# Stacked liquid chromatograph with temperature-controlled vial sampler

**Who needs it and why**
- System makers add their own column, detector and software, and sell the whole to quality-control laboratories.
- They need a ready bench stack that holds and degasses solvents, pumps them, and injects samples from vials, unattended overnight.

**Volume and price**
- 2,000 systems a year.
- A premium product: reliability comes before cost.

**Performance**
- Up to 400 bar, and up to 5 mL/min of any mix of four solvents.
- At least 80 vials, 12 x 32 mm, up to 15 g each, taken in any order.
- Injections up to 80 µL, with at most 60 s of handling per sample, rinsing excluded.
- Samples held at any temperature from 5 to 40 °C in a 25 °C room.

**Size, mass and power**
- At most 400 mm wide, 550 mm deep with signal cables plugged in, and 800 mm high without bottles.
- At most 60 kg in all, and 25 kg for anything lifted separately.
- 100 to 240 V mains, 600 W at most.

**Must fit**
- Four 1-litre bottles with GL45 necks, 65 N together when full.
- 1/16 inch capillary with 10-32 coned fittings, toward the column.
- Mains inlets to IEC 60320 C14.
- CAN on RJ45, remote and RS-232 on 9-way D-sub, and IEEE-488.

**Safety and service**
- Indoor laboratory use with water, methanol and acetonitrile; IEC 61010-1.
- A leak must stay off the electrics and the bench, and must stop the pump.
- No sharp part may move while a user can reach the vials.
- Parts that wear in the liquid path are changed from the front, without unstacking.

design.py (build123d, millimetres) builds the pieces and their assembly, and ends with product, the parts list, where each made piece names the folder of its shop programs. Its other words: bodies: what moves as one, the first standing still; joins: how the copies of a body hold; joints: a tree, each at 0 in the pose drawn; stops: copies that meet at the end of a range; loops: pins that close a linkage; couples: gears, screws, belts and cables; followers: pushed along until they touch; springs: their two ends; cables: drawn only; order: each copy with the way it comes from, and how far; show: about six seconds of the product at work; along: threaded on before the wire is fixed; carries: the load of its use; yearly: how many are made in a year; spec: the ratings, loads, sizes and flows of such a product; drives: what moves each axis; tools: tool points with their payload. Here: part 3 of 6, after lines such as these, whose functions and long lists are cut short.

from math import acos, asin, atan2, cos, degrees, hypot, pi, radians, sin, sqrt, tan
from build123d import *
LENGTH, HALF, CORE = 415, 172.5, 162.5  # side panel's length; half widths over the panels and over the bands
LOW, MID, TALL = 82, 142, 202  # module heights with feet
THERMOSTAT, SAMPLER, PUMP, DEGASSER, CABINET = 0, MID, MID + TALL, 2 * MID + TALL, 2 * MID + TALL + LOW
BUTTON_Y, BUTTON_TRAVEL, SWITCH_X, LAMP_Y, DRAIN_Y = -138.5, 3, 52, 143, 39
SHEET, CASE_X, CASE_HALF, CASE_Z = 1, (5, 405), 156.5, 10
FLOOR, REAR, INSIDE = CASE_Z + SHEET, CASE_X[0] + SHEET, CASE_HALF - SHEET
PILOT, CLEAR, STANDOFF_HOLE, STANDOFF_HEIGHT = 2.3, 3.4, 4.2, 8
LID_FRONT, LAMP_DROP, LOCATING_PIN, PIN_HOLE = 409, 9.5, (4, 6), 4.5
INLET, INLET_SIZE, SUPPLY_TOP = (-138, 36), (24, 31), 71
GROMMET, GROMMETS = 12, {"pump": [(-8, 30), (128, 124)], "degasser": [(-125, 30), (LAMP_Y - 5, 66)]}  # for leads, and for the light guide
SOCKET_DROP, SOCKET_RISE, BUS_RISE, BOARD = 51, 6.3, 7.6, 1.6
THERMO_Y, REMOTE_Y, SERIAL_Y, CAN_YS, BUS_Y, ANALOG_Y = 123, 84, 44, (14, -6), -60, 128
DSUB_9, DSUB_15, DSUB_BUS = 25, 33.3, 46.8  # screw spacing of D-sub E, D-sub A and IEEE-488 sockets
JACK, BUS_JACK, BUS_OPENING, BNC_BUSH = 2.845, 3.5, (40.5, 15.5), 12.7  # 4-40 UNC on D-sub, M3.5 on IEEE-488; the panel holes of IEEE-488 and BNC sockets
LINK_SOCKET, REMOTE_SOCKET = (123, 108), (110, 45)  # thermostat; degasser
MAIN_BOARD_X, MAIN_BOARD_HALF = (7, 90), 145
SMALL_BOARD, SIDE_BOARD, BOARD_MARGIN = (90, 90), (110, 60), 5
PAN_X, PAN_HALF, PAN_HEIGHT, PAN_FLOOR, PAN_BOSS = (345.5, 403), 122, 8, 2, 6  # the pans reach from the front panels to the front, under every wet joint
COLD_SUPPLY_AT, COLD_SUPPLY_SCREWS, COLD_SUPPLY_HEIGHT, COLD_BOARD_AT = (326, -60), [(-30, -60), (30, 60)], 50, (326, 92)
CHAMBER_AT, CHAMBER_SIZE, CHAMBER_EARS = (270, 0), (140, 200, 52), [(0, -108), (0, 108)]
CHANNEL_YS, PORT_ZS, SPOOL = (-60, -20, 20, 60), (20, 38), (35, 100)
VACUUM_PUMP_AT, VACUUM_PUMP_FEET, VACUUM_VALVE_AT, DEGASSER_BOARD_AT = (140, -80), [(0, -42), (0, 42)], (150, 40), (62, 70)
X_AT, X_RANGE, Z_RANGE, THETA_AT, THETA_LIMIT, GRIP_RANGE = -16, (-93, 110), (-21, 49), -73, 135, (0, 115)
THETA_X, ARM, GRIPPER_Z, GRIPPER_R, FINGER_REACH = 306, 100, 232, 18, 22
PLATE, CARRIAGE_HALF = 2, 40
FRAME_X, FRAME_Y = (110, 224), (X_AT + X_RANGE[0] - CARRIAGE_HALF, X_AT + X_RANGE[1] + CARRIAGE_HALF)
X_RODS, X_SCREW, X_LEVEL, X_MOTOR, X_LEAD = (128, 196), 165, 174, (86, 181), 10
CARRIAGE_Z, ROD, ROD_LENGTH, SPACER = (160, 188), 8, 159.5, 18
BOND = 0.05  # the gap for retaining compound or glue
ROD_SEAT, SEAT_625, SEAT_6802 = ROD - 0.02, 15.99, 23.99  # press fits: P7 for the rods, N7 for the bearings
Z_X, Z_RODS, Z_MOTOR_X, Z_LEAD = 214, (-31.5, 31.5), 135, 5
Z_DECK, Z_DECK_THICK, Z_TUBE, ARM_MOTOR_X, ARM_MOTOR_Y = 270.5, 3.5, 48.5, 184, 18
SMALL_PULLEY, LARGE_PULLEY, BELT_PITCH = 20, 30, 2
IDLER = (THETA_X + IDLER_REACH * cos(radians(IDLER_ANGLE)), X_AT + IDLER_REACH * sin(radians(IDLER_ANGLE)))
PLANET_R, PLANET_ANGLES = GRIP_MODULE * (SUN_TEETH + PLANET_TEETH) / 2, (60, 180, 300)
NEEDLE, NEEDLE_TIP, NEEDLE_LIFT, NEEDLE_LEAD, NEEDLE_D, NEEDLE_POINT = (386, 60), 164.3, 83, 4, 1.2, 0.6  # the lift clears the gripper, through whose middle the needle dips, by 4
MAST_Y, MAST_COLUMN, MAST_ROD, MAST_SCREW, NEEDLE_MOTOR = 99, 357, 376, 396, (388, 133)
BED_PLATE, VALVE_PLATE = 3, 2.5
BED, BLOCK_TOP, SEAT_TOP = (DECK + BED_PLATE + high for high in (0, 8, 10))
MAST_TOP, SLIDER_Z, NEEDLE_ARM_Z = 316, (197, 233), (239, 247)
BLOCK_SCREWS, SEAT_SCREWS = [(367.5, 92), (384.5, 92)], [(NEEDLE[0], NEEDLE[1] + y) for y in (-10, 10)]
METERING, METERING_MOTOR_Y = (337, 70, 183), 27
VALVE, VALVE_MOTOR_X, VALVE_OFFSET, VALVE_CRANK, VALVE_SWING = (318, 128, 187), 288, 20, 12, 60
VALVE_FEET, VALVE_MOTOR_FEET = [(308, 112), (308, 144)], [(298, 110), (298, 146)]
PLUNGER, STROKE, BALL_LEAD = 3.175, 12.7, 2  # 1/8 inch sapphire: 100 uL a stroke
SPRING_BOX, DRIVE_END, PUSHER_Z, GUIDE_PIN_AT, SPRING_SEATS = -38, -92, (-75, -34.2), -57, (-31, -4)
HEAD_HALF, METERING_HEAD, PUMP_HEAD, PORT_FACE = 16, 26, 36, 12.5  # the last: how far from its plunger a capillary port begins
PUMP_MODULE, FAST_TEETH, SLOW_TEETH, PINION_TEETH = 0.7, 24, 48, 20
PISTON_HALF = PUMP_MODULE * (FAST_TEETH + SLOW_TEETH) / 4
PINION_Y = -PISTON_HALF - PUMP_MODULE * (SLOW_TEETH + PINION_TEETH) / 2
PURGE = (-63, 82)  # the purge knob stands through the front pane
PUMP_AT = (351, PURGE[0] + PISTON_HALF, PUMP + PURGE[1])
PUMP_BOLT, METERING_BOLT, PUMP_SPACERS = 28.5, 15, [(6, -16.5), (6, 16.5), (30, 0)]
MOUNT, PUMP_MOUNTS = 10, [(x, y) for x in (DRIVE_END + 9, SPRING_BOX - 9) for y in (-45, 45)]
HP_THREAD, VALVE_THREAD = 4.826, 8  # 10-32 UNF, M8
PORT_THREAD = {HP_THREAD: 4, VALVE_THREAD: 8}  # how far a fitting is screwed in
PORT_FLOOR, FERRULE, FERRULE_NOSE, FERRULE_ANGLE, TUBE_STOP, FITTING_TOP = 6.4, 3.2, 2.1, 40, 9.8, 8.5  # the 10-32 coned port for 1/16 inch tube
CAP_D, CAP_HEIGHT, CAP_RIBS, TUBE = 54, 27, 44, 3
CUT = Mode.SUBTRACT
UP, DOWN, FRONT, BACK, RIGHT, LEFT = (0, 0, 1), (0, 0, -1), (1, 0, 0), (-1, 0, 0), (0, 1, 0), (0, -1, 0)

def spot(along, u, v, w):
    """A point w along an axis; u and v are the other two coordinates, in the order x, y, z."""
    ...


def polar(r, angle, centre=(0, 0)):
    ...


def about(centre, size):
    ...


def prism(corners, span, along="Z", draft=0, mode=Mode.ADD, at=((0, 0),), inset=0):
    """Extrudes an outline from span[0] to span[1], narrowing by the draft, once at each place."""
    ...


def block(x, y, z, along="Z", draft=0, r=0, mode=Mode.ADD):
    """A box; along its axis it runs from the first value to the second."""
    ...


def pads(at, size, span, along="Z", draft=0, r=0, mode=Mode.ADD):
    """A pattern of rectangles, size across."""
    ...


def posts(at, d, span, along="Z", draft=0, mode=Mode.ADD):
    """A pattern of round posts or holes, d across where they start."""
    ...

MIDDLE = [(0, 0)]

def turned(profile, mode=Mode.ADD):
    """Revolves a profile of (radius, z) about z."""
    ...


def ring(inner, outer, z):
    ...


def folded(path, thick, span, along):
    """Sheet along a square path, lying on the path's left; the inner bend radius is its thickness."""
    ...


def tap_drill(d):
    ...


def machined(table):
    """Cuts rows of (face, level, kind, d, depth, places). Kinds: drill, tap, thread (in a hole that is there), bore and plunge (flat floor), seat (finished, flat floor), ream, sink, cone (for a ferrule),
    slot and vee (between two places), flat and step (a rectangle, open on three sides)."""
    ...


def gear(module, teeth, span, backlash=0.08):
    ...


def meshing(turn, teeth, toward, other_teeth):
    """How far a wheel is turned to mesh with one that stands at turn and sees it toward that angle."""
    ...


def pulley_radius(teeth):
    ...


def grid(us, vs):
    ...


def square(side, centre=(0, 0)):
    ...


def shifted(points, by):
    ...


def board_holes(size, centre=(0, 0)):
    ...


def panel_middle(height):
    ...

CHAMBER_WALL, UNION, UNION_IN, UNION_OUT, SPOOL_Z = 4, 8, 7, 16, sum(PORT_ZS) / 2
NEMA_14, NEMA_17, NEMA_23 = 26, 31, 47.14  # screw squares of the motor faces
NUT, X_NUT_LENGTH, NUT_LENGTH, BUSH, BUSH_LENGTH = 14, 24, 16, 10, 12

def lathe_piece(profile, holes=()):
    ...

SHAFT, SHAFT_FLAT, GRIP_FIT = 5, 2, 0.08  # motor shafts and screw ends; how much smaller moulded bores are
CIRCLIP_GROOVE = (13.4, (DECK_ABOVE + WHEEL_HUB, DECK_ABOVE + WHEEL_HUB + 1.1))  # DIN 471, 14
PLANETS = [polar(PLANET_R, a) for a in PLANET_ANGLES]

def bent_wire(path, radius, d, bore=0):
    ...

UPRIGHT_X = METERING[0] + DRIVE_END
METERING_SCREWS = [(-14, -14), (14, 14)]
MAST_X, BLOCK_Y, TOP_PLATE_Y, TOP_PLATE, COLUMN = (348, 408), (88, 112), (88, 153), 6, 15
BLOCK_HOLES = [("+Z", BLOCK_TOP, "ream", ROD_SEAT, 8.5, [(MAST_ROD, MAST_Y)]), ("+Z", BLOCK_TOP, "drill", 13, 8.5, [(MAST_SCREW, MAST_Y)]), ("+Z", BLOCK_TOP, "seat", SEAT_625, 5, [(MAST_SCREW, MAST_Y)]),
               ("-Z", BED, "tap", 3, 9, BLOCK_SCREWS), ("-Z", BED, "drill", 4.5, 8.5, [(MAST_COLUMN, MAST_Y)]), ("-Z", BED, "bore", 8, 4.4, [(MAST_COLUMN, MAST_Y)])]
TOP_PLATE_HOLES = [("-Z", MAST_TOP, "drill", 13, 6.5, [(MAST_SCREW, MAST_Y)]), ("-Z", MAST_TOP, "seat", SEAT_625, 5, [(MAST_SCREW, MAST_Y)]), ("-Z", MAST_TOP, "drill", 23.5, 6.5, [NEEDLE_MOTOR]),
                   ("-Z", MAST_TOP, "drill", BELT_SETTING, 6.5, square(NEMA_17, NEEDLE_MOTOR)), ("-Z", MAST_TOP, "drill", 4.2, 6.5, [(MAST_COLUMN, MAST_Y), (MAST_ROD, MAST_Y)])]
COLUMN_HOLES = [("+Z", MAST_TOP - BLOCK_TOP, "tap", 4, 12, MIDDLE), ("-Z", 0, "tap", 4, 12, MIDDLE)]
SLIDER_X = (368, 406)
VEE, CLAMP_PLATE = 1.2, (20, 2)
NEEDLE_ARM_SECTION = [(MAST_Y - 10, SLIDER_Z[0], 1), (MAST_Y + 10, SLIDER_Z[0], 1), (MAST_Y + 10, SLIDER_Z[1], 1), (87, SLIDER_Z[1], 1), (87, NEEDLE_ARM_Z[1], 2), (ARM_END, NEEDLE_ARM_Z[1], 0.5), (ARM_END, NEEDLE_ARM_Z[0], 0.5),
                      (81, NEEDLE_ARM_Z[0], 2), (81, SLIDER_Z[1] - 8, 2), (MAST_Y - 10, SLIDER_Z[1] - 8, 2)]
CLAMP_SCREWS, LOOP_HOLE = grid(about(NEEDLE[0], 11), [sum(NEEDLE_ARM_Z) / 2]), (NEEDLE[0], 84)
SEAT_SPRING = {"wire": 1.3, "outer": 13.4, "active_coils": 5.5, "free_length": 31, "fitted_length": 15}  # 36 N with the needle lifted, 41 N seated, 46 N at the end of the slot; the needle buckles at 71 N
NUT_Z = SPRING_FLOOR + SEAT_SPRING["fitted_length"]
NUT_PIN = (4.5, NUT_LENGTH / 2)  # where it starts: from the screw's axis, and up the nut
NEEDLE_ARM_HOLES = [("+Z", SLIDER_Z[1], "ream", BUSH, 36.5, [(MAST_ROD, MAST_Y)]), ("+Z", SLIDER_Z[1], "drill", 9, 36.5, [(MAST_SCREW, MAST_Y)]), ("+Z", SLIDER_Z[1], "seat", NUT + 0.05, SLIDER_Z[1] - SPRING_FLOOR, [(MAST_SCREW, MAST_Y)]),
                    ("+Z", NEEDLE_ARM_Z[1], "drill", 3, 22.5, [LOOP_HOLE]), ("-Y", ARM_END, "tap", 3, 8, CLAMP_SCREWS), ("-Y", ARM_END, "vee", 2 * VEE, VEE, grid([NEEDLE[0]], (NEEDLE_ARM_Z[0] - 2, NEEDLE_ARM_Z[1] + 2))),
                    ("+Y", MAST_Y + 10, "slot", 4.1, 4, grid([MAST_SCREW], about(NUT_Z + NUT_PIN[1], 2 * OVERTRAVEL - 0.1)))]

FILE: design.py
NEEDLE_BORE, NEEDLE_CONE = 0.2, [(NEEDLE_POINT / 2, 0), (NEEDLE_D / 2, (NEEDLE_D - NEEDLE_POINT) / 2 / tan(radians(20)))]
NEEDLE_PATH = [(0, 0, 0), (0, 0, NEEDLE_ARM_Z[1] + 3.5 - NEEDLE_TIP), (0, 10, NEEDLE_ARM_Z[1] + 3.5 - NEEDLE_TIP)]
CONE_DEPTH = (FERRULE - FERRULE_NOSE) / 2 / tan(radians(FERRULE_ANGLE / 2))


def port(face, level, at, reach=11.3):
    """A 10-32 port: thread, cone for the ferrule, pilot with a stop for the tube's end, and the way through."""
    floor = level + (-PORT_FLOOR if face[0] == "+" else PORT_FLOOR)
    return [(face, level, "plunge", tap_drill(HP_THREAD), PORT_FLOOR, at), (face, level, "plunge", 1.7, TUBE_STOP, at), (face, level, "drill", 1.2, reach, at),
            (face, level, "thread", HP_THREAD, PORT_THREAD[HP_THREAD] + 1.2, at), (face, floor, "cone", FERRULE, CONE_DEPTH, at)]


VALVE_FLOOR = PORT_THREAD[VALVE_THREAD] + 3.5


def valve_seat(face, level, at):
    """An M8 port; the valve's nose seals on its flat floor."""
    return [(face, level, "plunge", tap_drill(VALVE_THREAD), VALVE_FLOOR, at), (face, level, "drill", 1.6, HEAD_HALF - 1, at), (face, level, "thread", VALVE_THREAD, PORT_THREAD[VALVE_THREAD] + 1.5, at)]


# The needle's 40 degree point beds in the cone of a PEEK seal that the steel seat encloses: 41 N on 0.5 mm2, against 31 N at most from 400 bar. The screws have room to centre the seat.
SEAT_X, SEAT_Y, SEAT_Z, SEAL_Z = (NEEDLE[0] - 11, NEEDLE[0] + 7), about(NEEDLE[1], 30), (BED + PAN_FLOOR, SEAT_TOP), about(NEEDLE_TIP, 2)
SEAT_PORT = (NEEDLE[1], sum(SEAT_Z) / 2)
SEAT_HOLES = [("+Z", SEAT_TOP, "plunge", 2, SEAT_TOP - SEAL_Z[0], [NEEDLE]), ("+Z", SEAT_TOP, "drill", 0.5, SEAT_TOP - SEAT_PORT[1], [NEEDLE]), ("+Z", SEAT_TOP, "sink", 3.4, 1.7, [NEEDLE]),
              ("+Z", SEAT_TOP, "drill", CLEAR, 8.5, SEAT_SCREWS), ("+Z", SEAT_TOP, "plunge", 6, 2, SEAT_SCREWS), *port("-X", SEAT_X[0], [SEAT_PORT])]


def bar_piece(x, y, z, holes):
    with BuildPart() as bar:
        block(x, y, z)
        machined(holes)
    return bar.part


def make_mast_foot():
    return bar_piece(MAST_X, BLOCK_Y, (BED, BLOCK_TOP), BLOCK_HOLES)


def make_mast_plate():
    return bar_piece((MAST_X[0], MAST_X[1] + 1), TOP_PLATE_Y, (MAST_TOP, MAST_TOP + TOP_PLATE), TOP_PLATE_HOLES)


def make_mast_column():
    return bar_piece(about(0, COLUMN), about(0, COLUMN), (0, MAST_TOP - BLOCK_TOP), COLUMN_HOLES)


def make_needle_arm():
    with BuildPart() as arm:
        prism(NEEDLE_ARM_SECTION, SLIDER_X, "X")
        machined(NEEDLE_ARM_HOLES)
    return arm.part


def make_needle():
    with BuildPart() as needle:
        add(bent_wire(NEEDLE_PATH, 3, NEEDLE_D, NEEDLE_BORE))
        turned([NEEDLE_CONE[0], (1, 0), (1, NEEDLE_CONE[1][1]), NEEDLE_CONE[1]], CUT)
    return needle.part


def make_needle_seat():
    return bar_piece(SEAT_X, SEAT_Y, SEAT_Z, SEAT_HOLES)


def make_needle_clamp():
    with BuildPart() as clamp:
        pads(MIDDLE, (CLAMP_PLATE[0], NEEDLE_ARM_Z[1] - NEEDLE_ARM_Z[0]), (0, CLAMP_PLATE[1]), r=1)
        posts([(x - NEEDLE[0], 0) for x, _ in CLAMP_SCREWS], CLEAR, (0, CLAMP_PLATE[1]), mode=CUT)
    return clamp.part


def make_needle_spring():
    return lathe_piece(ring(SEAT_SPRING["outer"] - 2 * SEAT_SPRING["wire"], SEAT_SPRING["outer"], (0, SEAT_SPRING["fitted_length"])))


# The valve's lever stands half its swing to the right; the crank's pin runs in its slot on the far side of the motor.
LEVER_ANGLE = 90 - VALVE_SWING / 2
PIN_REACH = VALVE_OFFSET * sin(radians(LEVER_ANGLE)) + sqrt(VALVE_CRANK**2 - (VALVE_OFFSET * cos(radians(LEVER_ANGLE))) ** 2)
CRANK_PIN = polar(PIN_REACH, LEVER_ANGLE, VALVE[1:])
VALVE_MOTOR = (VALVE[1], VALVE[2] + VALVE_OFFSET)
CRANK_ANGLE = degrees(atan2(CRANK_PIN[1] - VALVE_MOTOR[1], CRANK_PIN[0] - VALVE_MOTOR[0]))
VALVE_EARS = grid(about(0, 26), [0])
VALVE_SCREWS = shifted(VALVE_EARS, VALVE[1:])
SWITCH_THICK, SWITCH_TRAVEL, SWITCH_PRESSED = 5.8, 1.5, 1
SWITCHES = [(polar(side * 9.95, 90 + side * VALVE_SWING / 2 + 90, polar(17, 90 + side * VALVE_SWING / 2, VALVE[1:])), 90 + side * VALVE_SWING / 2 + 90 * (1 + side)) for side in (-1, 1)]
SWITCH_SCREWS = [polar(r, angle, at) for at, angle in SWITCHES for r in (-3.25, 3.25)]
CRANK_PROFILE = [(SHAFT / 2, 0), (7, 0), (7, 6), (16, 6), (16, 10), (SHAFT / 2, 10)]
CRANK_HOLES = [("+Z", 10, "ream", 3.98, 4.5, [(VALVE_CRANK, 0)]), ("+X", 7, "tap", 3, 5.5, [(0, 3)])]
LEVER_X = (-8, VALVE_OFFSET + VALVE_CRANK + 6)
LEVER_HOLES = [("+Z", 6, "ream", 6, 6.5, MIDDLE), ("+Z", 6, "slot", 4.1, 6.3, [(23, 0), (VALVE_OFFSET + VALVE_CRANK + 0.5, 0)]), ("-X", LEVER_X[0], "tap", 3, 6.5, [(0, 3)])]


def make_valve_bracket():
    wall = (VALVE[0] - VALVE_PLATE, VALVE[0])
    with BuildPart() as bracket:
        folded([(VALVE_FEET[0][0] - 4.5, BED), (VALVE[0], BED), (VALVE[0], VALVE[2] + 23)], VALVE_PLATE, about(VALVE[1], 46), "Y")
        posts([VALVE[1:]], 12, wall, "X", mode=CUT)
        posts(VALVE_SCREWS, CLEAR, wall, "X", mode=CUT)
        posts(SWITCH_SCREWS, 2, wall, "X", mode=CUT)
        posts(VALVE_FEET, CLEAR, (BED, BED + VALVE_PLATE), mode=CUT)
    return bracket.part


def make_valve_motor_bracket():
    wall = (VALVE_MOTOR_X, VALVE_MOTOR_X + PLATE)
    with BuildPart() as bracket:
        folded([(VALVE_MOTOR_X, VALVE_MOTOR[1] + 22), (VALVE_MOTOR_X, BED), (VALVE_MOTOR_FEET[0][0] + 4.5, BED)], PLATE, about(VALVE[1], 46), "Y")
        posts([VALVE_MOTOR], 22.3, wall, "X", mode=CUT)
        posts(square(NEMA_17, VALVE_MOTOR), CLEAR, wall, "X", mode=CUT)
        posts(VALVE_MOTOR_FEET, CLEAR, (BED, BED + PLATE), mode=CUT)
    return bracket.part


def make_valve_crank():
    return lathe_piece(CRANK_PROFILE, CRANK_HOLES)


def make_valve_lever():
    return bar_piece(LEVER_X, (-6, 6), (0, 6), LEVER_HOLES)


# ---------------------------------------------------------------- plunger drives
PISTONS = [(PISTON_HALF, 0), (-PISTON_HALF, 0)]
DRIVE_LENGTH, PORTS_AT = SPRING_BOX - DRIVE_END, (9, 19)
SUPPORT_FLANGE = (20, 2)  # clamped between head and spring box, it bears the 1 kN with which 400 bar push on the seal


SUPPORT_SPIGOT, CERAMIC_GUIDE = (10, 1.5), (6, 4)  # the spigot centres the head and its seal on the plunger's guide
SLIDEWAY, THRUST_Z, BALL_NUT, PIN_FOOT = 20, (DRIVE_END + 10, DRIVE_END + 15), (16, 14), 6
PUMP_SPACER, SPACER_SPIGOT = 21, (6, 2)
WEEP, WEEP_DROP, WEEP_GUTTER, WEEP_GROOVE = 6, 9, 10, 2.5  # width; how far under its plunger; depths of gutter and groove


def drive_holes(axes, strokes, top, bolt, bolts):
    """The thrust bearing passes free down the slideway to a seat of its own."""
    step = THRUST_Z[1] + 0.5
    return [("+Z", SPRING_BOX, "drill", 13, DRIVE_LENGTH + 0.5, axes), ("+Z", SPRING_BOX, "seat", SLIDEWAY, SPRING_BOX - step, axes), ("+Z", step, "seat", SEAT_625, step - THRUST_Z[0], axes),
            ("+Z", SPRING_BOX, "tap", bolt, 15, bolts), ("-Z", DRIVE_END, "seat", SEAT_625, 5, axes),
            *(("+Y", top, "slot", 4.1, top - SLIDEWAY / 2 + 0.6, [(x, GUIDE_PIN_AT + 0.05), (x, GUIDE_PIN_AT + stroke - 0.05)]) for (x, _), stroke in zip(axes, strokes))]


def weeps(axes):
    """What passes a seal runs along a gutter under the support ring and down a groove behind the head, into the leak pan"""
    return [("+Z", 0, "bore", WEEP, WEEP_GUTTER, [(x, -WEEP_DROP) for x, _ in axes]), *(("+Z", 0, "slot", WEEP, WEEP_GROOVE, [(x, -HEAD_HALF), (x, -WEEP_DROP)]) for x, _ in axes)]


def head_holes(axes, length, bolt, bolts):
    pilot = SUPPORT_SPIGOT[1] + 0.1
    return [("-Z", 0, "drill", 3.5, 21, axes), ("-Z", 0, "seat", SUPPORT_SPIGOT[0], pilot, axes), ("-Z", pilot, "seat", 6.5, 2.9, axes), ("-Z", 0, "drill", bolt, length + 0.5, bolts)]


METERING_BOLTS, PUMP_BOLTS = grid((-METERING_BOLT, METERING_BOLT), [0]), grid((-PUMP_BOLT, PUMP_BOLT), [0])
METERING_HALF, PUMP_HALF, PUMP_HIGH, PUMP_FOOT = 20, 35, 22, FLOOR + MOUNT - PURGE[1]
METERING_HOUSING_HOLES = [*drive_holes(MIDDLE, [STROKE], METERING_HALF, 4, METERING_BOLTS), ("-Z", DRIVE_END, "tap", 3, 8, METERING_SCREWS)]
METERING_BOX_HOLES = [("+Z", 0, "ream", 16, 0.5 - SPRING_BOX, MIDDLE), ("+Z", 0, "bore", *SUPPORT_FLANGE, MIDDLE), ("+Z", 0, "drill", 5, 0.5 - SPRING_BOX, METERING_BOLTS), *weeps(MIDDLE)]
METERING_HEAD_HOLES = [*head_holes(MIDDLE, METERING_HEAD, 4.5, METERING_BOLTS), *port("+Y", PORT_FACE, grid([0], PORTS_AT))]
PUMP_SECTION = [(PUMP_HALF, PUMP_HIGH, 2), (PUMP_HALF, -PUMP_HIGH, 2), (30, -PUMP_HIGH, 2), (30, PUMP_FOOT + 6, 2), (53, PUMP_FOOT + 6, 1), (53, PUMP_FOOT, 1), (23, PUMP_FOOT, 1), (23, -PUMP_HIGH, 4)]

PUMP_SECTION += [(-x, y, r) for x, y, r in PUMP_SECTION[::-1]]
PUMP_HOUSING_HOLES = [*drive_holes(PISTONS, (STROKE, STROKE / 2), PUMP_HIGH, 5, PUMP_BOLTS), ("-Z", DRIVE_END, "tap", 4, 13, PUMP_SPACERS), ("-Z", DRIVE_END, "seat", SPACER_SPIGOT[0], SPACER_SPIGOT[1] + 0.3, PUMP_SPACERS),
                      ("-Y", PUMP_FOOT, "drill", 4.5, 6.5, [(y, x) for x, y in PUMP_MOUNTS])]
PUMP_BOX_HOLES = [("+Z", 0, "ream", 16, 0.5 - SPRING_BOX, PISTONS), ("+Z", 0, "bore", *SUPPORT_FLANGE, PISTONS), ("+Z", 0, "drill", 5.5, 0.5 - SPRING_BOX, PUMP_BOLTS), *weeps(PISTONS)]
PUMP_PORT = (-PISTON_HALF, PORTS_AT[0])
PUMP_HEAD_HOLES = [*head_holes(PISTONS, PUMP_HEAD, 5.5, PUMP_BOLTS), *valve_seat("-Y", -HEAD_HALF, [(PISTON_HALF, PORTS_AT[0])]), *valve_seat("+Y", HEAD_HALF, [(PISTON_HALF, PORTS_AT[1])]),
                   ("-Y", -HEAD_HALF, "plunge", 14, HEAD_HALF - PORT_FACE, [PUMP_PORT]), *port("-Y", -PORT_FACE, [PUMP_PORT]), *valve_seat("+Z", PUMP_HEAD, PISTONS[1:])]
PUSHER_R, PUSHER_STEP, NUT_SEAT = SLIDEWAY / 2 - 0.035, SPRING_BOX - STROKE - 0.8, BALL_NUT[0] / 2 + BOND / 2
PUSHER_PROFILE = [(NUT_SEAT, PUSHER_Z[0]), (PUSHER_R - 0.4, PUSHER_Z[0]), (PUSHER_R, PUSHER_Z[0] + 0.4), (PUSHER_R, PUSHER_STEP - 0.4), (PUSHER_R - 0.4, PUSHER_STEP), (7.8, PUSHER_STEP), (7.8, PUSHER_Z[1] - 0.4), (7.4, PUSHER_Z[1]),
                  (2.49, PUSHER_Z[1]), (2.49, SPRING_SEATS[0] - 7), (0, SPRING_SEATS[0] - 7), (0, -44), (4.5, -44), (4.5, PUSHER_Z[0] + BALL_NUT[1]), (NUT_SEAT, PUSHER_Z[0] + BALL_NUT[1])]
PUSHER_HOLES = [("+Y", SLIDEWAY / 2, "seat", 4 + BOND, SLIDEWAY / 2 - PIN_FOOT, [(0, GUIDE_PIN_AT)])]
GUIDE_Z, GUIDE_SEAT, SPIGOT_R = SPRING_SEATS[1] - 3, CERAMIC_GUIDE[0] / 2 + 0.015, SUPPORT_SPIGOT[0] / 2 - 0.02
SUPPORT_PROFILE = [(GUIDE_SEAT, GUIDE_Z), (4.5, GUIDE_Z), (4.5, SPRING_SEATS[1]), (7.975, SPRING_SEATS[1]), (7.975, -SUPPORT_FLANGE[1]), (SUPPORT_FLANGE[0] / 2 - 0.1, -SUPPORT_FLANGE[1]),
                   (SUPPORT_FLANGE[0] / 2 - 0.1, 0), (SPIGOT_R, 0), (SPIGOT_R, SUPPORT_SPIGOT[1] - 0.3), (SPIGOT_R - 0.3, SUPPORT_SPIGOT[1]), (1.65, SUPPORT_SPIGOT[1]),
                   (1.65, GUIDE_Z + CERAMIC_GUIDE[1]), (GUIDE_SEAT, GUIDE_Z + CERAMIC_GUIDE[1])]
SPRING_OUTER, SPRING_WIRE, SPRING_FREE, SPRING_COILS = 13, 1.1, 42, 8  # 14 to 26 N


def make_metering_housing():
    return bar_piece(about(0, 2 * METERING_HALF), about(0, 2 * METERING_HALF), (DRIVE_END, SPRING_BOX), METERING_HOUSING_HOLES)


def make_metering_spring_box():
    return bar_piece(about(0, 2 * METERING_HALF), about(0, 2 * HEAD_HALF), (SPRING_BOX, 0), METERING_BOX_HOLES)


def make_metering_head():
    return bar_piece(about(0, 2 * METERING_HALF), about(0, 2 * PORT_FACE), (0, METERING_HEAD), METERING_HEAD_HOLES)


def make_pump_housing():
    with BuildPart() as housing:
        prism(PUMP_SECTION, (DRIVE_END, SPRING_BOX))
        machined(PUMP_HOUSING_HOLES)
    return housing.part


def make_pump_spring_box():
    return bar_piece(about(0, 2 * PUMP_HALF), about(0, 2 * HEAD_HALF), (SPRING_BOX, 0), PUMP_BOX_HOLES)


def make_pump_head():
    return bar_piece(about(0, 2 * PUMP_HALF), about(0, 2 * HEAD_HALF), (0, PUMP_HEAD), PUMP_HEAD_HOLES)


def make_pusher():
    return lathe_piece(PUSHER_PROFILE, PUSHER_HOLES)


def make_support_ring():
    return lathe_piece(SUPPORT_PROFILE)


def make_return_spring(pressed=0):
    return lathe_piece(ring(SPRING_OUTER - 2 * SPRING_WIRE, SPRING_OUTER, (0, SPRING_SEATS[1] - SPRING_SEATS[0] - pressed)))


def make_second_spring():
    """The same spring, round the piston that stands forward."""
    return make_return_spring(STROKE / 2)


PUMP_PLATE, GEAR_FACE, GEAR_HUB, PINION_BORE = 3, (8, 14), 12, 6.35
GEAR_HOLES = [("+X", GEAR_HUB / 2, "tap", 3, 4.5, [(0, 4.5)])]


MOTOR_BACK, SPACER_R = PUMP_SPACER + PUMP_PLATE, SPACER_SPIGOT[0] / 2 - 0.015  # the motor's shaft ends 3 short of the housing
PUMP_SPACER_PROFILE = [(2.15, -SPACER_SPIGOT[1]), (SPACER_R - 0.3, -SPACER_SPIGOT[1]), (SPACER_R, 0.3 - SPACER_SPIGOT[1]), (SPACER_R, 0), (4, 0)]
PUMP_SPACER_PROFILE += [(r, PUMP_SPACER - z) for r, z in PUMP_SPACER_PROFILE[::-1]]


def make_pump_spacer():
    """Its spigots set the pinion's centre distance."""
    return lathe_piece(PUMP_SPACER_PROFILE)


MOTOR_PILOT = 38.15  # NEMA 23; bored in one setting with the spacers' holes, which sets the gears' centre distance
PUMP_PLATE_HOLES = [("+Z", PUMP_PLATE, "seat", MOTOR_PILOT, PUMP_PLATE + 0.5, [(PINION_Y, 0)]), ("+Z", PUMP_PLATE, "ream", SPACER_SPIGOT[0], PUMP_PLATE + 2, PUMP_SPACERS)]


def make_pump_motor_plate(blank=False):
    with BuildPart() as plate:
        block((PINION_Y - 29, PUMP_HALF + 2), (-29, 29), (0, PUMP_PLATE), r=3)
        posts([(PINION_Y, 0)], MOTOR_PILOT - 0.65, (0, PUMP_PLATE), mode=CUT)
        posts(square(NEMA_23, (PINION_Y, 0)), 4.5, (0, PUMP_PLATE), mode=CUT)
        if not blank:
            machined(PUMP_PLATE_HOLES)
    return plate.part


def gear_blank(teeth, bore):
    tip = PUMP_MODULE * (teeth + 2) / 2
    return [(bore / 2, 0), (4.2, 0), (4.2, 1), (GEAR_HUB / 2, 1), (GEAR_HUB / 2, GEAR_FACE[0]), (tip, GEAR_FACE[0]), (tip, GEAR_FACE[1]), (bore / 2, GEAR_FACE[1])]


def pump_gear(teeth, bore):
    with BuildPart() as wheel:
        posts(MIDDLE, 8.4, (0, 1))
        posts(MIDDLE, GEAR_HUB, (1, GEAR_FACE[0]))
        gear(PUMP_MODULE, teeth, GEAR_FACE, 0.05)
        posts(MIDDLE, bore, (0, GEAR_FACE[1]), mode=CUT)
        machined(GEAR_HOLES)
    return wheel.part


def make_fast_gear():
    return pump_gear(FAST_TEETH, SHAFT)


def make_slow_gear():
    return pump_gear(SLOW_TEETH, SHAFT)


def make_pump_pinion():
    return pump_gear(PINION_TEETH, PINION_BORE)


# ---------------------------------------------------------------- circuit boards, bare
# Where the plugs of the leads stand on each board
PLUGS = {
    "sampler": {"supply": (62, 16), "fan": (62, 44), "transport": (79, 47), "sampling": (79, -47), "lamp": (80, 104)},
    "pump": {"supply": (62, 16), "fan": (62, 44), "motor": (79, -62), "inlet valve": (79, -24), "leak": (79, -8), "damper": (79, 34), "proportioner": (79, 62), "lamp": (80, 104)},
    "thermostat": {"supply": (12, -36), **{f"peltier {k + 1}": (-36, 12 * k - 28) for k in range(4)}, **{f"fan {k + 1}": (13 * k - 28, 38) for k in range(4)},
                   "cold fan": (-26, -37), "hot": (-15, -37), "cold": (-4, -37), "link": (37, 16), "lamp": (38, -12)},
    "degasser": {"supply": (-10, -37), "pump": (20, -37), "valve": (38, -20), "leak": (38, 0), "remote": (-10, 38), "lamp": (38, 24)},
    "transport": {"ribbon": (0, -15), "x motor": (-28, 20), "flex": (10, 20), "x home": (36, 20)},
    "sampling": {"ribbon": (0, 15), "valve": (-37, -22), "metering": (-21, -22), "home": (-7, -22), "switch 1": (4, -22), "switch 2": (14, -22), "leak": (24, -22), "door": (36, -22), "cover": (44, 8), "needle": (44, -6), "low": (16, -6), "high": (28, -6)},
}


def main_board():
    with BuildPart() as board:
        block(MAIN_BOARD_X, about(0, 2 * MAIN_BOARD_HALF), (0, BOARD))
    return board.part


def small_board(size):
    with BuildPart() as board:
        pads(MIDDLE, size, (0, BOARD))
        posts(board_holes(size), 3.2, (0, BOARD), mode=CUT)
    return board.part


def make_sampler_board():
    return main_board()


def make_pump_board():
    return main_board()


def make_thermostat_board():
    return small_board(SMALL_BOARD)


def make_degasser_board():
    return small_board(SMALL_BOARD)


def make_transport_board():
    return small_board(SIDE_BOARD)


def make_sampling_board():
    return small_board(SIDE_BOARD)


# ---------------------------------------------------------------- bought parts
def hexagon(across):
    return [polar(across / sqrt(3), 60 * k) for k in range(6)]


def socket_screw(head, d, length, key, socket):
    """head: its profile from the bearing face up."""
    with BuildPart() as screw:
        turned([(0, -length), (0.385 * d, -length), (d / 2, 0.12 * d - length), *head, (0, head[-1][1])])
        prism(hexagon(key), (head[-1][1], head[-1][1] - socket), mode=CUT)
    return screw.part


def cap_screw(d, length):
    r, key = {2: (1.9, 1.5), 3: (2.75, 2.5), 4: (3.5, 3), 5: (4.25, 4)}[d]
    return socket_screw([(d / 2, 0), (r, 0), (r, 0.9 * d), (0.9 * r, d)], d, length, key, 0.55 * d)


def button_screw(d, length):
    r = 0.95 * d
    return socket_screw([(d / 2, 0), (r, 0), (r, 0.08 * d), (0.91 * r, 0.22 * d), (0.4 * r + 0.2, 0.55 * d)], d, length, {3: 2, 4: 2.5}[d], 0.33 * d)


def sunk_screw(length):
    return socket_screw([(1.5, -1.86), (3.36, 0)], 3, length, 2, 1.3)


def set_screw(length):
    return socket_screw([(1.5, 0)], 3, length, 1.5, 1.5)


def tapping_screw(d, length):
    r, high = 0.95 * d, 0.83 * d
    with BuildPart() as screw:
        turned([(0, -length), (0.1 * d, -length), (d / 2, 0.8 * d - length), (d / 2, 0), (r, 0), (r, 0.58 * high), (0.65 * r, high), (0, high)])
        for size in ((r, 0.2 * d), (0.2 * d, r)):
            pads(MIDDLE, size, (high, 0.46 * high), mode=CUT)
    return screw.part


def tube(inner, outer, z):
    return lathe_piece(ring(inner, outer, z))


def dowel(d, length):
    return lathe_piece([(0, 0), (0.4 * d, 0), (d / 2, 0.1 * d), (d / 2, length - 0.1 * d), (0.4 * d, length), (0, length)])


def make_nut():
    with BuildPart() as nut:
        prism(hexagon(7), (0, 3.2))
        posts(MIDDLE, 4, (0, 3.2), mode=CUT)
    return nut.part


def make_e_clip():
    with BuildPart() as clip:
        turned(ring(4, 9, (0, 0.7)))
        block((0, 5), (-1.67, 1.67), (0, 0.7), mode=CUT)
    return clip.part


def make_ball():
    with BuildPart() as ball:
        Sphere(2.5)
    return ball.part


def make_flanged_ring():
    return lathe_piece([(4.55, 0), (8, 0), (8, 4), (9, 4), (9, 5), (4.55, 5)])


def guide_rod(length):
    with BuildPart() as rod:
        turned([(0, 0), (ROD / 2 - 0.4, 0), (ROD / 2, 0.4), (ROD / 2, length - 0.4), (ROD / 2 - 0.4, length), (0, length)])
        posts(MIDDLE, 4, (0, 12), mode=CUT)
        posts(MIDDLE, 4, (length, length - 12), mode=CUT)
    return rod.part


def lead_screw(d, thread, journal, flat, tail=0, grooves=()):
    """z = 0 at the shoulder of the driven journal, which points to +z."""
    with BuildPart() as screw:
        posts(MIDDLE, d, (-thread, 0))
        posts(MIDDLE, SHAFT, (-thread - tail, journal))
        block((SHAFT_FLAT, 4), (-3, 3), (flat, journal), mode=CUT)
        for z in grooves:
            turned(ring(4, 6, (z, z + 0.75)), CUT)
    return screw.part


def motor_sizes(size):
    """Screw square, screw, pilot, shaft, flat and shaft length of a NEMA frame."""
    return {35: (NEMA_14, 3, 22, SHAFT, SHAFT_FLAT, 18), 42: (NEMA_17, 3, 22, SHAFT, SHAFT_FLAT, 18), 56: (NEMA_23, 4, 38.1, PINION_BORE, 2.7, 21)}[size]


def motor(size, length, encoder=0):
    """Its face on z = 0, its socket toward -x."""
    spacing, screw, pilot, shaft, _, _ = motor_sizes(size)
    half, cut = size / 2, 2.5
    with BuildPart() as case:
        prism([p for a in range(0, 360, 90) for p in (polar(half - cut, a - 90, polar(half, a)), polar(half - cut, a + 90, polar(half, a)))], (0, -length))
        posts(MIDDLE, pilot, (0, 1.6))
        block((-half - 4, -half + 1), (-8, 8), (-length + 1, -length + 8))
        if encoder:
            posts(MIDDLE, 30, (-length, -length - encoder))
            block((-half, 0), (-7, 7), (-length - 2, -length - encoder + 2))
        posts(square(spacing), screw, (0, -6), mode=CUT)
        posts(MIDDLE, shaft + 0.06, (2, -length + 3), mode=CUT)
        posts(MIDDLE, 0.5 * size + 0.6, (-7, -length + 7), mode=CUT)
    return case.part


def rotor(size, length):
    _, _, _, shaft, flat, out = motor_sizes(size)
    with BuildPart() as moving:
        posts(MIDDLE, shaft, (out, -length + 3.1))
        posts(MIDDLE, 0.5 * size, (-7.1, -length + 7.1))
        block((flat, 5), (-4, 4), (4, out), mode=CUT)
    return moving.part


def belt_length(distance, teeth):
    return round((2 * distance + BELT_PITCH * (SMALL_PULLEY + teeth) / 2) / BELT_PITCH) * BELT_PITCH


def belt(distance, teeth):
    """From a small pulley on the origin to one of so many teeth on +x; drawn without its teeth"""
    with BuildPart() as loop:
        for thick, mode in ((0.7, Mode.ADD), (0, CUT)):
            r0, r1 = pulley_radius(SMALL_PULLEY) + thick + 0.01, pulley_radius(teeth) + thick + 0.01
            a = 90 + degrees(asin((r1 - r0) / distance))
            with BuildSketch() as plan:
                with BuildLine():
                    near = ThreePointArc(polar(r0, a), (-r0, 0), polar(r0, -a))
                    far = ThreePointArc(polar(r1, -a, (distance, 0)), (distance + r1, 0), polar(r1, a, (distance, 0)))
                    Line(near @ 1, far @ 0)
                    Line(far @ 1, near @ 0)
                make_face()
            extrude(plan.sketch, 6, dir=UP, mode=mode)
    return loop.part


def fan(size, depth, tapped=False):
    with BuildPart() as unit:
        pads(MIDDLE, (size, size), (0, depth), r=4)
        posts(MIDDLE, size - 3, (0, depth), mode=CUT)
        posts(MIDDLE, 0.42 * size, (0, depth - 2))
        for strut in ((size - 2, 2.5), (2.5, size - 2)):
            pads(MIDDLE, strut, (0, 2))
        with PolarLocations(0.31 * size, 7), Locations((0, 0, depth / 2 + 0.5)):
            Box(0.26 * size, 0.8 * depth, 0.8, rotation=(50, 0, 0))
        posts(square(size - 10), 3 if tapped else 4.3, (0, depth), mode=CUT)
    return unit.part


def mains_inlet(y, z):
    """IEC 60320 C14."""
    pads([(y, z)], INLET_SIZE, (REAR, 2), "X", r=2)
    pads([(y, z)], (16.5, 24.5), (2, 19), "X", r=2, mode=CUT)
    pads([(y - 2, z - 7), (y + 2, z), (y - 2, z + 7)], (4, 2), (19, 4), "X")


def supply(x, y, top, inlet, screws, step=None):
    """step: where a power entry module drops to the height of its switch, clear of the first heat sink's air."""
    with BuildPart() as unit:
        block((REAR, step or x), y, (FLOOR, top))
        block((REAR, x), y, (FLOOR, FLOOR + 13))
        mains_inlet(*inlet)
        block((SWITCH_X - 7, SWITCH_X + 4), about(BUTTON_Y, 5), (FLOOR, 17.5), mode=CUT)  # the mains switch stands in here; neither its plunger nor the unit's perforations are drawn
        posts(screws, 3, (REAR, REAR + 7), "X", mode=CUT)
    return unit.part


def make_thermostat_supply():
    """Its own fan blows along it, in at one end and out at the other."""
    with BuildPart() as unit:
        pads(MIDDLE, (92, 180), (0, COLD_SUPPLY_HEIGHT))
        posts([(0, COLD_SUPPLY_HEIGHT / 2)], 38, (-90, -88), "Y", mode=CUT)
        pads([(x, COLD_SUPPLY_HEIGHT / 2) for x in range(-36, 1, 9)], (5, 36), (90, 89), "Y", mode=CUT)
        posts(COLD_SUPPLY_SCREWS, 3, (0, 7), mode=CUT)
    return unit.part


def d_sub(spacing, thread=JACK, rise=SOCKET_RISE, high=8):
    """x = 0 inside the wall; high: its shell."""
    half = spacing / 2 - 4
    shell = [(-half, high / 2, 2), (0.15 * high - half, -high / 2, 2), (half - 0.15 * high, -high / 2, 2), (half, high / 2, 2)]
    with BuildPart() as socket:
        pads(MIDDLE, (spacing + 6, 2 * rise), (0, 12), "X")
        prism(shell, (0, -6), "X")
        prism(shell, (-6, -1), "X", inset=0.6, mode=CUT)
        posts(grid(about(0, spacing), [0]), thread, (0, 7), "X", mode=CUT)
    return socket.part


def jack_post(thread, key, high):
    """Holds a socket to the wall, and takes the plug's thumbscrew."""
    with BuildPart() as post:
        prism(hexagon(key), (0, high))
        posts(MIDDLE, thread, (0, -6))
        posts(MIDDLE, thread, (high, 1), mode=CUT)
    return post.part


def make_can_socket():
    with BuildPart() as socket:
        block((-1.5, 17), (-7.8, 7.8), (-SOCKET_RISE, 7.2))
        block((-1.5, 12), (-5.9, 5.9), (-2.5, 4.5), mode=CUT)
        block((-1.5, 12), (-3, 3), (-5, 0), mode=CUT)
    return socket.part


def make_analog_socket():
    with BuildPart() as socket:
        block((0, 14), (-7, 7), (-SOCKET_RISE, 7))
        posts(MIDDLE, BNC_BUSH - 0.2, (0, -2), "X")
        posts(MIDDLE, 9.6, (-2, -14.5), "X")
        posts([(-10.4, 0)], 2, (-5.5, 5.5), "Y")  # the bayonet's studs
        posts(MIDDLE, 8.3, (-14.5, -4), "X", mode=CUT)
    return socket.part


def slab(size, high):
    with BuildPart() as piece:
        pads(MIDDLE, size, (0, high))
    return piece.part


PLUNGER_Z = (-4.4, -1.4)


def make_switch_plunger():
    """Free; its tip stands 1.7 over the switch."""
    with BuildPart() as plunger:
        pads([(0, 0.45 + SWITCH_TRAVEL)], (2.5, 1), (PLUNGER_Z[0] + 0.05, PLUNGER_Z[1] - 0.05))
        block((-0.8, 0.8), (2, 4.95), (PLUNGER_Z[0] + 0.05, PLUNGER_Z[1] - 0.05))
    return plunger.part


def make_microswitch():
    with BuildPart() as switch:
        pads(MIDDLE, (12.8, 6.5), (-SWITCH_THICK, 0))
        pads([(0, 0.45 + SWITCH_TRAVEL / 2)], (2.6, 1 + SWITCH_TRAVEL), PLUNGER_Z, mode=CUT)
        pads([(0, 2.5)], (1.7, 2), PLUNGER_Z, mode=CUT)
        posts([(-3.25, 0), (3.25, 0)], 2.2, (-SWITCH_THICK, 0), mode=CUT)
    return switch.part


VALVE_PORTS = [polar(10, 90 + 60 * k) for k in range(6)]


def make_valve_body():
    with BuildPart() as valve:
        turned([(3.03, 0), (20, 0), (20, 30), (17, 30), (17, 40), (0, 40), (0, 28), (12.1, 28), (12.1, 16), (3.03, 16)])
        prism(hexagon(6.35), (40, 46), at=VALVE_PORTS)
        posts(VALVE_EARS, 3, (0, 7), mode=CUT)
    return valve.part


def make_valve_rotor():
    with BuildPart() as moving:
        turned([(0, -11), (3, -11), (3, 16.1), (12, 16.1), (12, 27.95), (0, 27.95)])
        block((-4, -2.5), (-3, 3), (-11, -3), mode=CUT)
    return moving.part


def make_plunger():
    seat = SPRING_SEATS[0]
    return lathe_piece([(0, seat - 2), (7.5, seat - 2), (7.5, seat), (4.8, seat), (4.3, seat + 5), (PLUNGER / 2, seat + 5), (PLUNGER / 2, 6.7), (1.3, 7), (0, 7)])


def screwed_in(key, body):
    """An M8 valve with its thread and sealing nose toward -z, a hexagon that stands clear of the face, and a body of (radius, z) beyond."""
    nose, r, length = tap_drill(VALVE_THREAD) / 2 - 0.1, VALVE_THREAD / 2, PORT_THREAD[VALVE_THREAD]
    with BuildPart() as valve:
        turned([(0.8, -VALVE_FLOOR), (nose, -VALVE_FLOOR), (nose, -length), (r, -length), (r, 0.5), (0.8, 0.5)])
        prism(hexagon(key), (0.5, 5))
        turned([(0, 5), *body, (0, body[-1][1])])
        posts(MIDDLE, 1.6, (0, 5), mode=CUT)
    return valve.part


def make_fitting():
    """Nut, ferrule and the 1/16 inch end of its capillary; z = 0 on the port's face."""
    r, tip, length = HP_THREAD / 2, FERRULE_NOSE / 2 + 0.1, PORT_THREAD[HP_THREAD]
    point = -PORT_FLOOR - (FERRULE / 2 - tip) / tan(radians(FERRULE_ANGLE / 2))
    with BuildPart() as fitting:
        prism(hexagon(6.35), (4, FITTING_TOP))
        turned([(0, -TUBE_STOP), (0.79, -TUBE_STOP), (0.79, point), (tip, point), (FERRULE / 2, -PORT_FLOOR), (FERRULE / 2, -length), (r, -length), (r, 4), (0, 4)])
        posts(MIDDLE, 0.8, (-TUBE_STOP, FITTING_TOP), mode=CUT)
    return fitting.part


def make_needle_union():
    """Screwed on the needle's end and on the loop's; z = 0 where they meet."""
    with BuildPart() as union:
        prism(hexagon(4), (-5, 5))
        posts(MIDDLE, NEEDLE_D, (0, -5), mode=CUT)
        posts(MIDDLE, 0.8, (0, 5), mode=CUT)
    return union.part


def make_locating_pin():
    """z = 0 under the sheet, in which its knurled collar bites. Its head is drawn before it sinks in flush"""
    r, length, collar = LOCATING_PIN[0] / 2, LOCATING_PIN[1], PIN_HOLE / 2 + 0.04
    return lathe_piece([(0, -0.3), (3, -0.3), (3, 0), (collar, 0), (collar, SHEET), (r, SHEET), (r, length - 1), (r - 0.6, length), (0, length)])


def make_seat_seal():
    """z = 0 at the needle's point."""
    low, high = (z - NEEDLE_TIP for z in SEAL_Z)
    return lathe_piece([(0.15, low), (1.03, low), (1.03, high), (0.85, high), (0.5, (0.5 - NEEDLE_POINT / 2) / tan(radians(20))), NEEDLE_CONE[0], (0.15, 0)])


def make_needle_nut():
    with BuildPart() as nut:
        turned(ring(8.06, NUT, (0, NUT_LENGTH)))
        posts([(0, NUT_PIN[1])], 3.98, (NUT_PIN[0], NUT), "Y", mode=CUT)
    return nut.part


def make_membrane():
    """The winding on its spool, along x, with both ends led out to the unions."""
    (d, length), ends = SPOOL, [(0, z - SPOOL_Z) for z in PORT_ZS]
    with BuildPart() as coil:
        posts(MIDDLE, d - 3, about(0, length), "X")
        for side in (-1, 1):
            posts(MIDDLE, d, (side * length / 2, side * (length / 2 - 2)), "X")
        posts(MIDDLE, 12, about(0, length), "X", mode=CUT)
        posts(ends, TUBE + 0.14, (length / 2, CHAMBER_SIZE[0] / 2), "X")
    return coil.part


def make_piston_seal():
    """A U-cup, open to the pressure; its lips are drawn free, 13 percent wider than the gap that they seal."""
    return lathe_piece([(1.6, 0), (3.28, 0), (3.28, 1.5), (3.37, 2.6), (3.24, 2.9), (2.85, 2.9), (2.85, 1), (2, 1), (2, 2.9), (1.6, 2.9), (1.46, 2.6), (1.6, 1.5)])


def make_grommet():
    return lathe_piece([(4, -SHEET - 1.5), (8, -SHEET - 1.5, 1), (8, -SHEET), (GROMMET / 2, -SHEET), (GROMMET / 2, 0), (8, 0), (8, 1.5, 1), (4, 1.5)])


def make_circlip():
    with BuildPart() as clip:
        turned(ring(CIRCLIP_GROOVE[0], 17, (0, 1)))
        block((0, 9), (-1, 1), (0, 1), mode=CUT)
    return clip.part


def make_proportioning_valve():
    """z = 0 behind the panel."""
    with BuildPart() as valve:
        posts(MIDDLE, 48, (-50, 8))
        pads(MIDDLE, (68, 20), (-6, 0), r=4)
        posts([(0, 0), *square(22)], 9, (8, 18))
        posts([(-30, 0), (30, 0)], 3, (0, -6), mode=CUT)
    return valve.part


def make_damper():
    with BuildPart() as damper:
        posts(MIDDLE, 64, (-50, 0))
        prism(hexagon(8), (0, 10), at=[(0, -14), (0, 14)])
        posts([(-27, 0), (27, 0)], 3, (0, -7), mode=CUT)
    return damper.part


def make_vacuum_pump():
    with BuildPart() as pump:
        pads(MIDDLE, (40, 96), (0, 3), r=4)
        block((-25, 25), (-34, 0), (3, 56), r=4)
        posts([(0, 26)], 42, (0, 35), "Y")
        posts([(-25, 44), (-12, 44)], 5, (25, 35), "X")
        posts(VACUUM_PUMP_FEET, CLEAR, (0, 3), mode=CUT)
    return pump.part


def make_vacuum_valve():
    with BuildPart() as valve:
        pads(MIDDLE, (16, 42), (0, 3), r=3)
        pads(MIDDLE, (20, 20), (3, 18))
        posts(MIDDLE, 19, (18, 42))
        posts([(0, 11)], 5, (-18, 18), "X")
        posts([(0, -16), (0, 16)], CLEAR, (0, 3), mode=CUT)
    return valve.part


def make_union():
    with BuildPart() as union:
        posts(MIDDLE, UNION - 0.04, (-UNION_IN, 0))
        prism(hexagon(9.5), (0, 8))
        posts(MIDDLE, 7.5, (8, UNION_OUT))
        posts(MIDDLE, TUBE + 0.1, (-UNION_IN, UNION_OUT), mode=CUT)
    return union.part


def make_vial():
    """12 x 32 with a 9 mm screw neck."""
    return lathe_piece([(0, 0), (5.8, 0, 1), (5.8, 21, 2), (3.9, 23.5), (3.9, 26), (4.5, 26), (4.5, 31), (3, 31), (3, 23), (4.9, 20.5), (4.9, 1), (0, 1)])


def make_vial_cap():
    return lathe_piece([(4.5, 26), (5.7, 26), (5.6, 33, 0.8), (2.6, 33), (2.6, 32), (4.5, 32)])


# ---------------------------------------------------------------- places
def aim(point, way=UP, across=None, spin=0):
    """Sets a piece at a point, its z along way and its x along across, then turned by spin."""
    across = across or (RIGHT if abs(way[0]) > 0.9 else FRONT)
    way, across = Vector(way).normalized(), Vector(across)
    return Plane(point, across - way * across.dot(way), way).location * Rot(0, 0, spin)


def each(points, along, level, way, lift=0):
    """Places at (u, v) on a level along an axis, in a module that stands lift high."""
    return [aim(spot(along, u, v, level) + Vector(0, 0, lift), way) for u, v in points]


def on(place, points, level=0, flip=False):
    """Places at (x, y) of another place."""
    return [place * Location((u, v, level), (180 * flip, 0, 0)) for u, v in points]


def both_sides(points, half, lift):
    return each(points, "Y", -half, LEFT, lift) + each(points, "Y", half, RIGHT, lift)


def catches(lift, height):
    return [Location((LENGTH, side * HALF, lift + panel_middle(height)), (90 + 90 * side, 0, 0)) for side in (-1, 1)]


def level(z):
    return Location((0, 0, z))


def belt_place(motor_place, target, height):
    """Where a belt lies that runs from a motor's shaft to a point on the driven axis."""
    local = (motor_place.inverse() * Location(target)).position
    return motor_place * Location((0, 0, height), (0, 0, degrees(atan2(local.Y, local.X)))), hypot(local.X, local.Y)


X_SLIDE, Z_SLIDE = Location((0, X_AT, 0)), Location((Z_X, X_AT, Z_DECK))
ARM_PLACE = aim((THETA_X, X_AT, GRIPPER_Z), spin=THETA_AT)
GRIPPER_PLACE = ARM_PLACE * Location((ARM, 0, 0))
FINGER_PLACES = [GRIPPER_PLACE * Location((*p, 0), (0, 0, a + 180)) for p, a in zip(PLANETS, PLANET_ANGLES)]
SPACER_TOP = CARRIAGE_Z[1] + SPACER
METERING_PLACE, PUMP_PLACE, VALVE_PLACE = aim(METERING, FRONT), aim(PUMP_AT, FRONT), aim(VALVE, FRONT)
BORES = [METERING_PLACE, *on(PUMP_PLACE, PISTONS)]
RAMS = [bore * level(out) for bore, out in zip(BORES, (0, 0, STROKE / 2))]  # the second piston stands forward while the first is back
SLOW_TURN = meshing(-90, FAST_TEETH, 180, SLOW_TEETH)
BALL_SCREWS = [bore * Location((0, 0, DRIVE_END), (180, 0, 0)) * Rot(0, 0, turn) for bore, turn in zip(BORES, (90, -90, SLOW_TURN))]  # z = 0 behind the rear bearing
PINION_PLACE = PUMP_PLACE * Location((PINION_Y, 0, DRIVE_END - sum(GEAR_FACE)), (0, 0, -meshing(SLOW_TURN, SLOW_TEETH, 180, PINION_TEETH)))  # its hub toward the motor
PUMP_MOTOR = PUMP_PLACE * Location((PINION_Y, 0, DRIVE_END - MOTOR_BACK), (0, 0, -90))
SCREWS = {"x": aim((X_SCREW, FRAME_Y[1] - 2, X_LEVEL), RIGHT), "z": aim((Z_X, X_AT, CARRIAGE_Z[1] + 9.5), DOWN), "needle": aim((MAST_SCREW, MAST_Y, MAST_TOP))}

MOTORS = {"x": aim((X_MOTOR[0], FRAME_Y[1], X_MOTOR[1]), RIGHT, DOWN), "z": aim((Z_MOTOR_X, X_AT, SPACER_TOP + PLATE), DOWN, RIGHT),
          "theta": aim((ARM_MOTOR_X, X_AT + ARM_MOTOR_Y, Z_DECK - Z_DECK_THICK)), "grip": aim((ARM_MOTOR_X, X_AT - ARM_MOTOR_Y, Z_DECK - Z_DECK_THICK)),
          "needle": aim((*NEEDLE_MOTOR, MAST_TOP)), "metering": aim((UPRIGHT_X, METERING_MOTOR_Y, METERING[2]), BACK, DOWN), "valve": aim((VALVE_MOTOR_X, *VALVE_MOTOR), FRONT, DOWN)}
# For each belt: where the teeth of the motor's pulley start along its shaft, a point on the driven axis, and the teeth there.
BELT_RUNS = {"x": (5.5, SCREWS["x"].position, LARGE_PULLEY), "z": (10.5, SCREWS["z"].position, LARGE_PULLEY), "theta": (10.5, (*IDLER, 0), LARGE_PULLEY), "grip": (10.5, ARM_PLACE.position, SMALL_PULLEY),
             "needle": (7.5, SCREWS["needle"].position, LARGE_PULLEY), "metering": (4.5, METERING, LARGE_PULLEY)}
BELTS = {axis: (*belt_place(MOTORS[axis], target, start + 0.5), teeth) for axis, (start, target, teeth) in BELT_RUNS.items()}
MOTOR_PULLEYS = [MOTORS[axis] * (level(start - 1) if axis == "z" else Location((0, 0, start + 8), (180, 0, 0))) for axis, (start, _, _) in BELT_RUNS.items()]  # the Z motor's goes down into its belt, flange up
CRANK_PLACE, LEVER_PLACE = aim((VALVE_MOTOR_X + 8, *VALVE_MOTOR), FRONT, spin=CRANK_ANGLE), aim((VALVE[0] - 11, *VALVE[1:]), FRONT, spin=LEVER_ANGLE)
SWITCH_PLACES = [aim((VALVE[0] - VALVE_PLATE, *at), FRONT, spin=angle) for at, angle in SWITCHES]
SWITCH_PUSHES = (SWITCH_PRESSED, 0)  # the lever stands on the first
NEEDLE_END = aim(Vector(*NEEDLE, NEEDLE_TIP) + Vector(NEEDLE_PATH[2]), RIGHT)
CLAMP_PLACE, NUT_PLACE = aim((NEEDLE[0], NEEDLE[1] - NEEDLE_D / 2, CLAMP_SCREWS[0][1]), LEFT), Location((MAST_SCREW, MAST_Y, NUT_Z))
X_THREAD, Z_THREAD, NEEDLE_THREAD = FRAME_Y[1] - FRAME_Y[0] - 4, 91, MAST_TOP - BLOCK_TOP
BEARINGS = [aim((Z_X, X_AT, z)) for z in (CARRIAGE_Z[0], CARRIAGE_Z[1] - 5)] + [aim((MAST_SCREW, MAST_Y, z)) for z in (BLOCK_TOP - 5, MAST_TOP)] + [bore * level(DRIVE_END) for bore in BORES]
X_BEARINGS = [aim((X_SCREW, FRAME_Y[0] + 2, X_LEVEL), LEFT), SCREWS["x"]]
THETA_BEARINGS = [aim((THETA_X, X_AT, Z_DECK - z)) for z in (11, 5)]
CONTROLLERS = [(SAMPLER, TALL), (PUMP, MID)]
SOCKETS_9 = [(y, lift + height - SOCKET_DROP) for lift, height in CONTROLLERS for y in (REMOTE_Y, SERIAL_Y)] + [(REMOTE_SOCKET[0], DEGASSER + REMOTE_SOCKET[1])]
SOCKETS_15 = [LINK_SOCKET, (THERMO_Y, SAMPLER + TALL - SOCKET_DROP)]
SOCKETS_BUS = [(BUS_Y, lift + height - SOCKET_DROP + BUS_RISE - SOCKET_RISE) for lift, height in CONTROLLERS]
JACKS = [(y + side * spacing / 2, z) for sockets, spacing in ((SOCKETS_9, DSUB_9), (SOCKETS_15, DSUB_15)) for y, z in sockets for side in (-1, 1)]
BUS_JACKS = [(y + side * DSUB_BUS / 2, z) for y, z in SOCKETS_BUS for side in (-1, 1)]
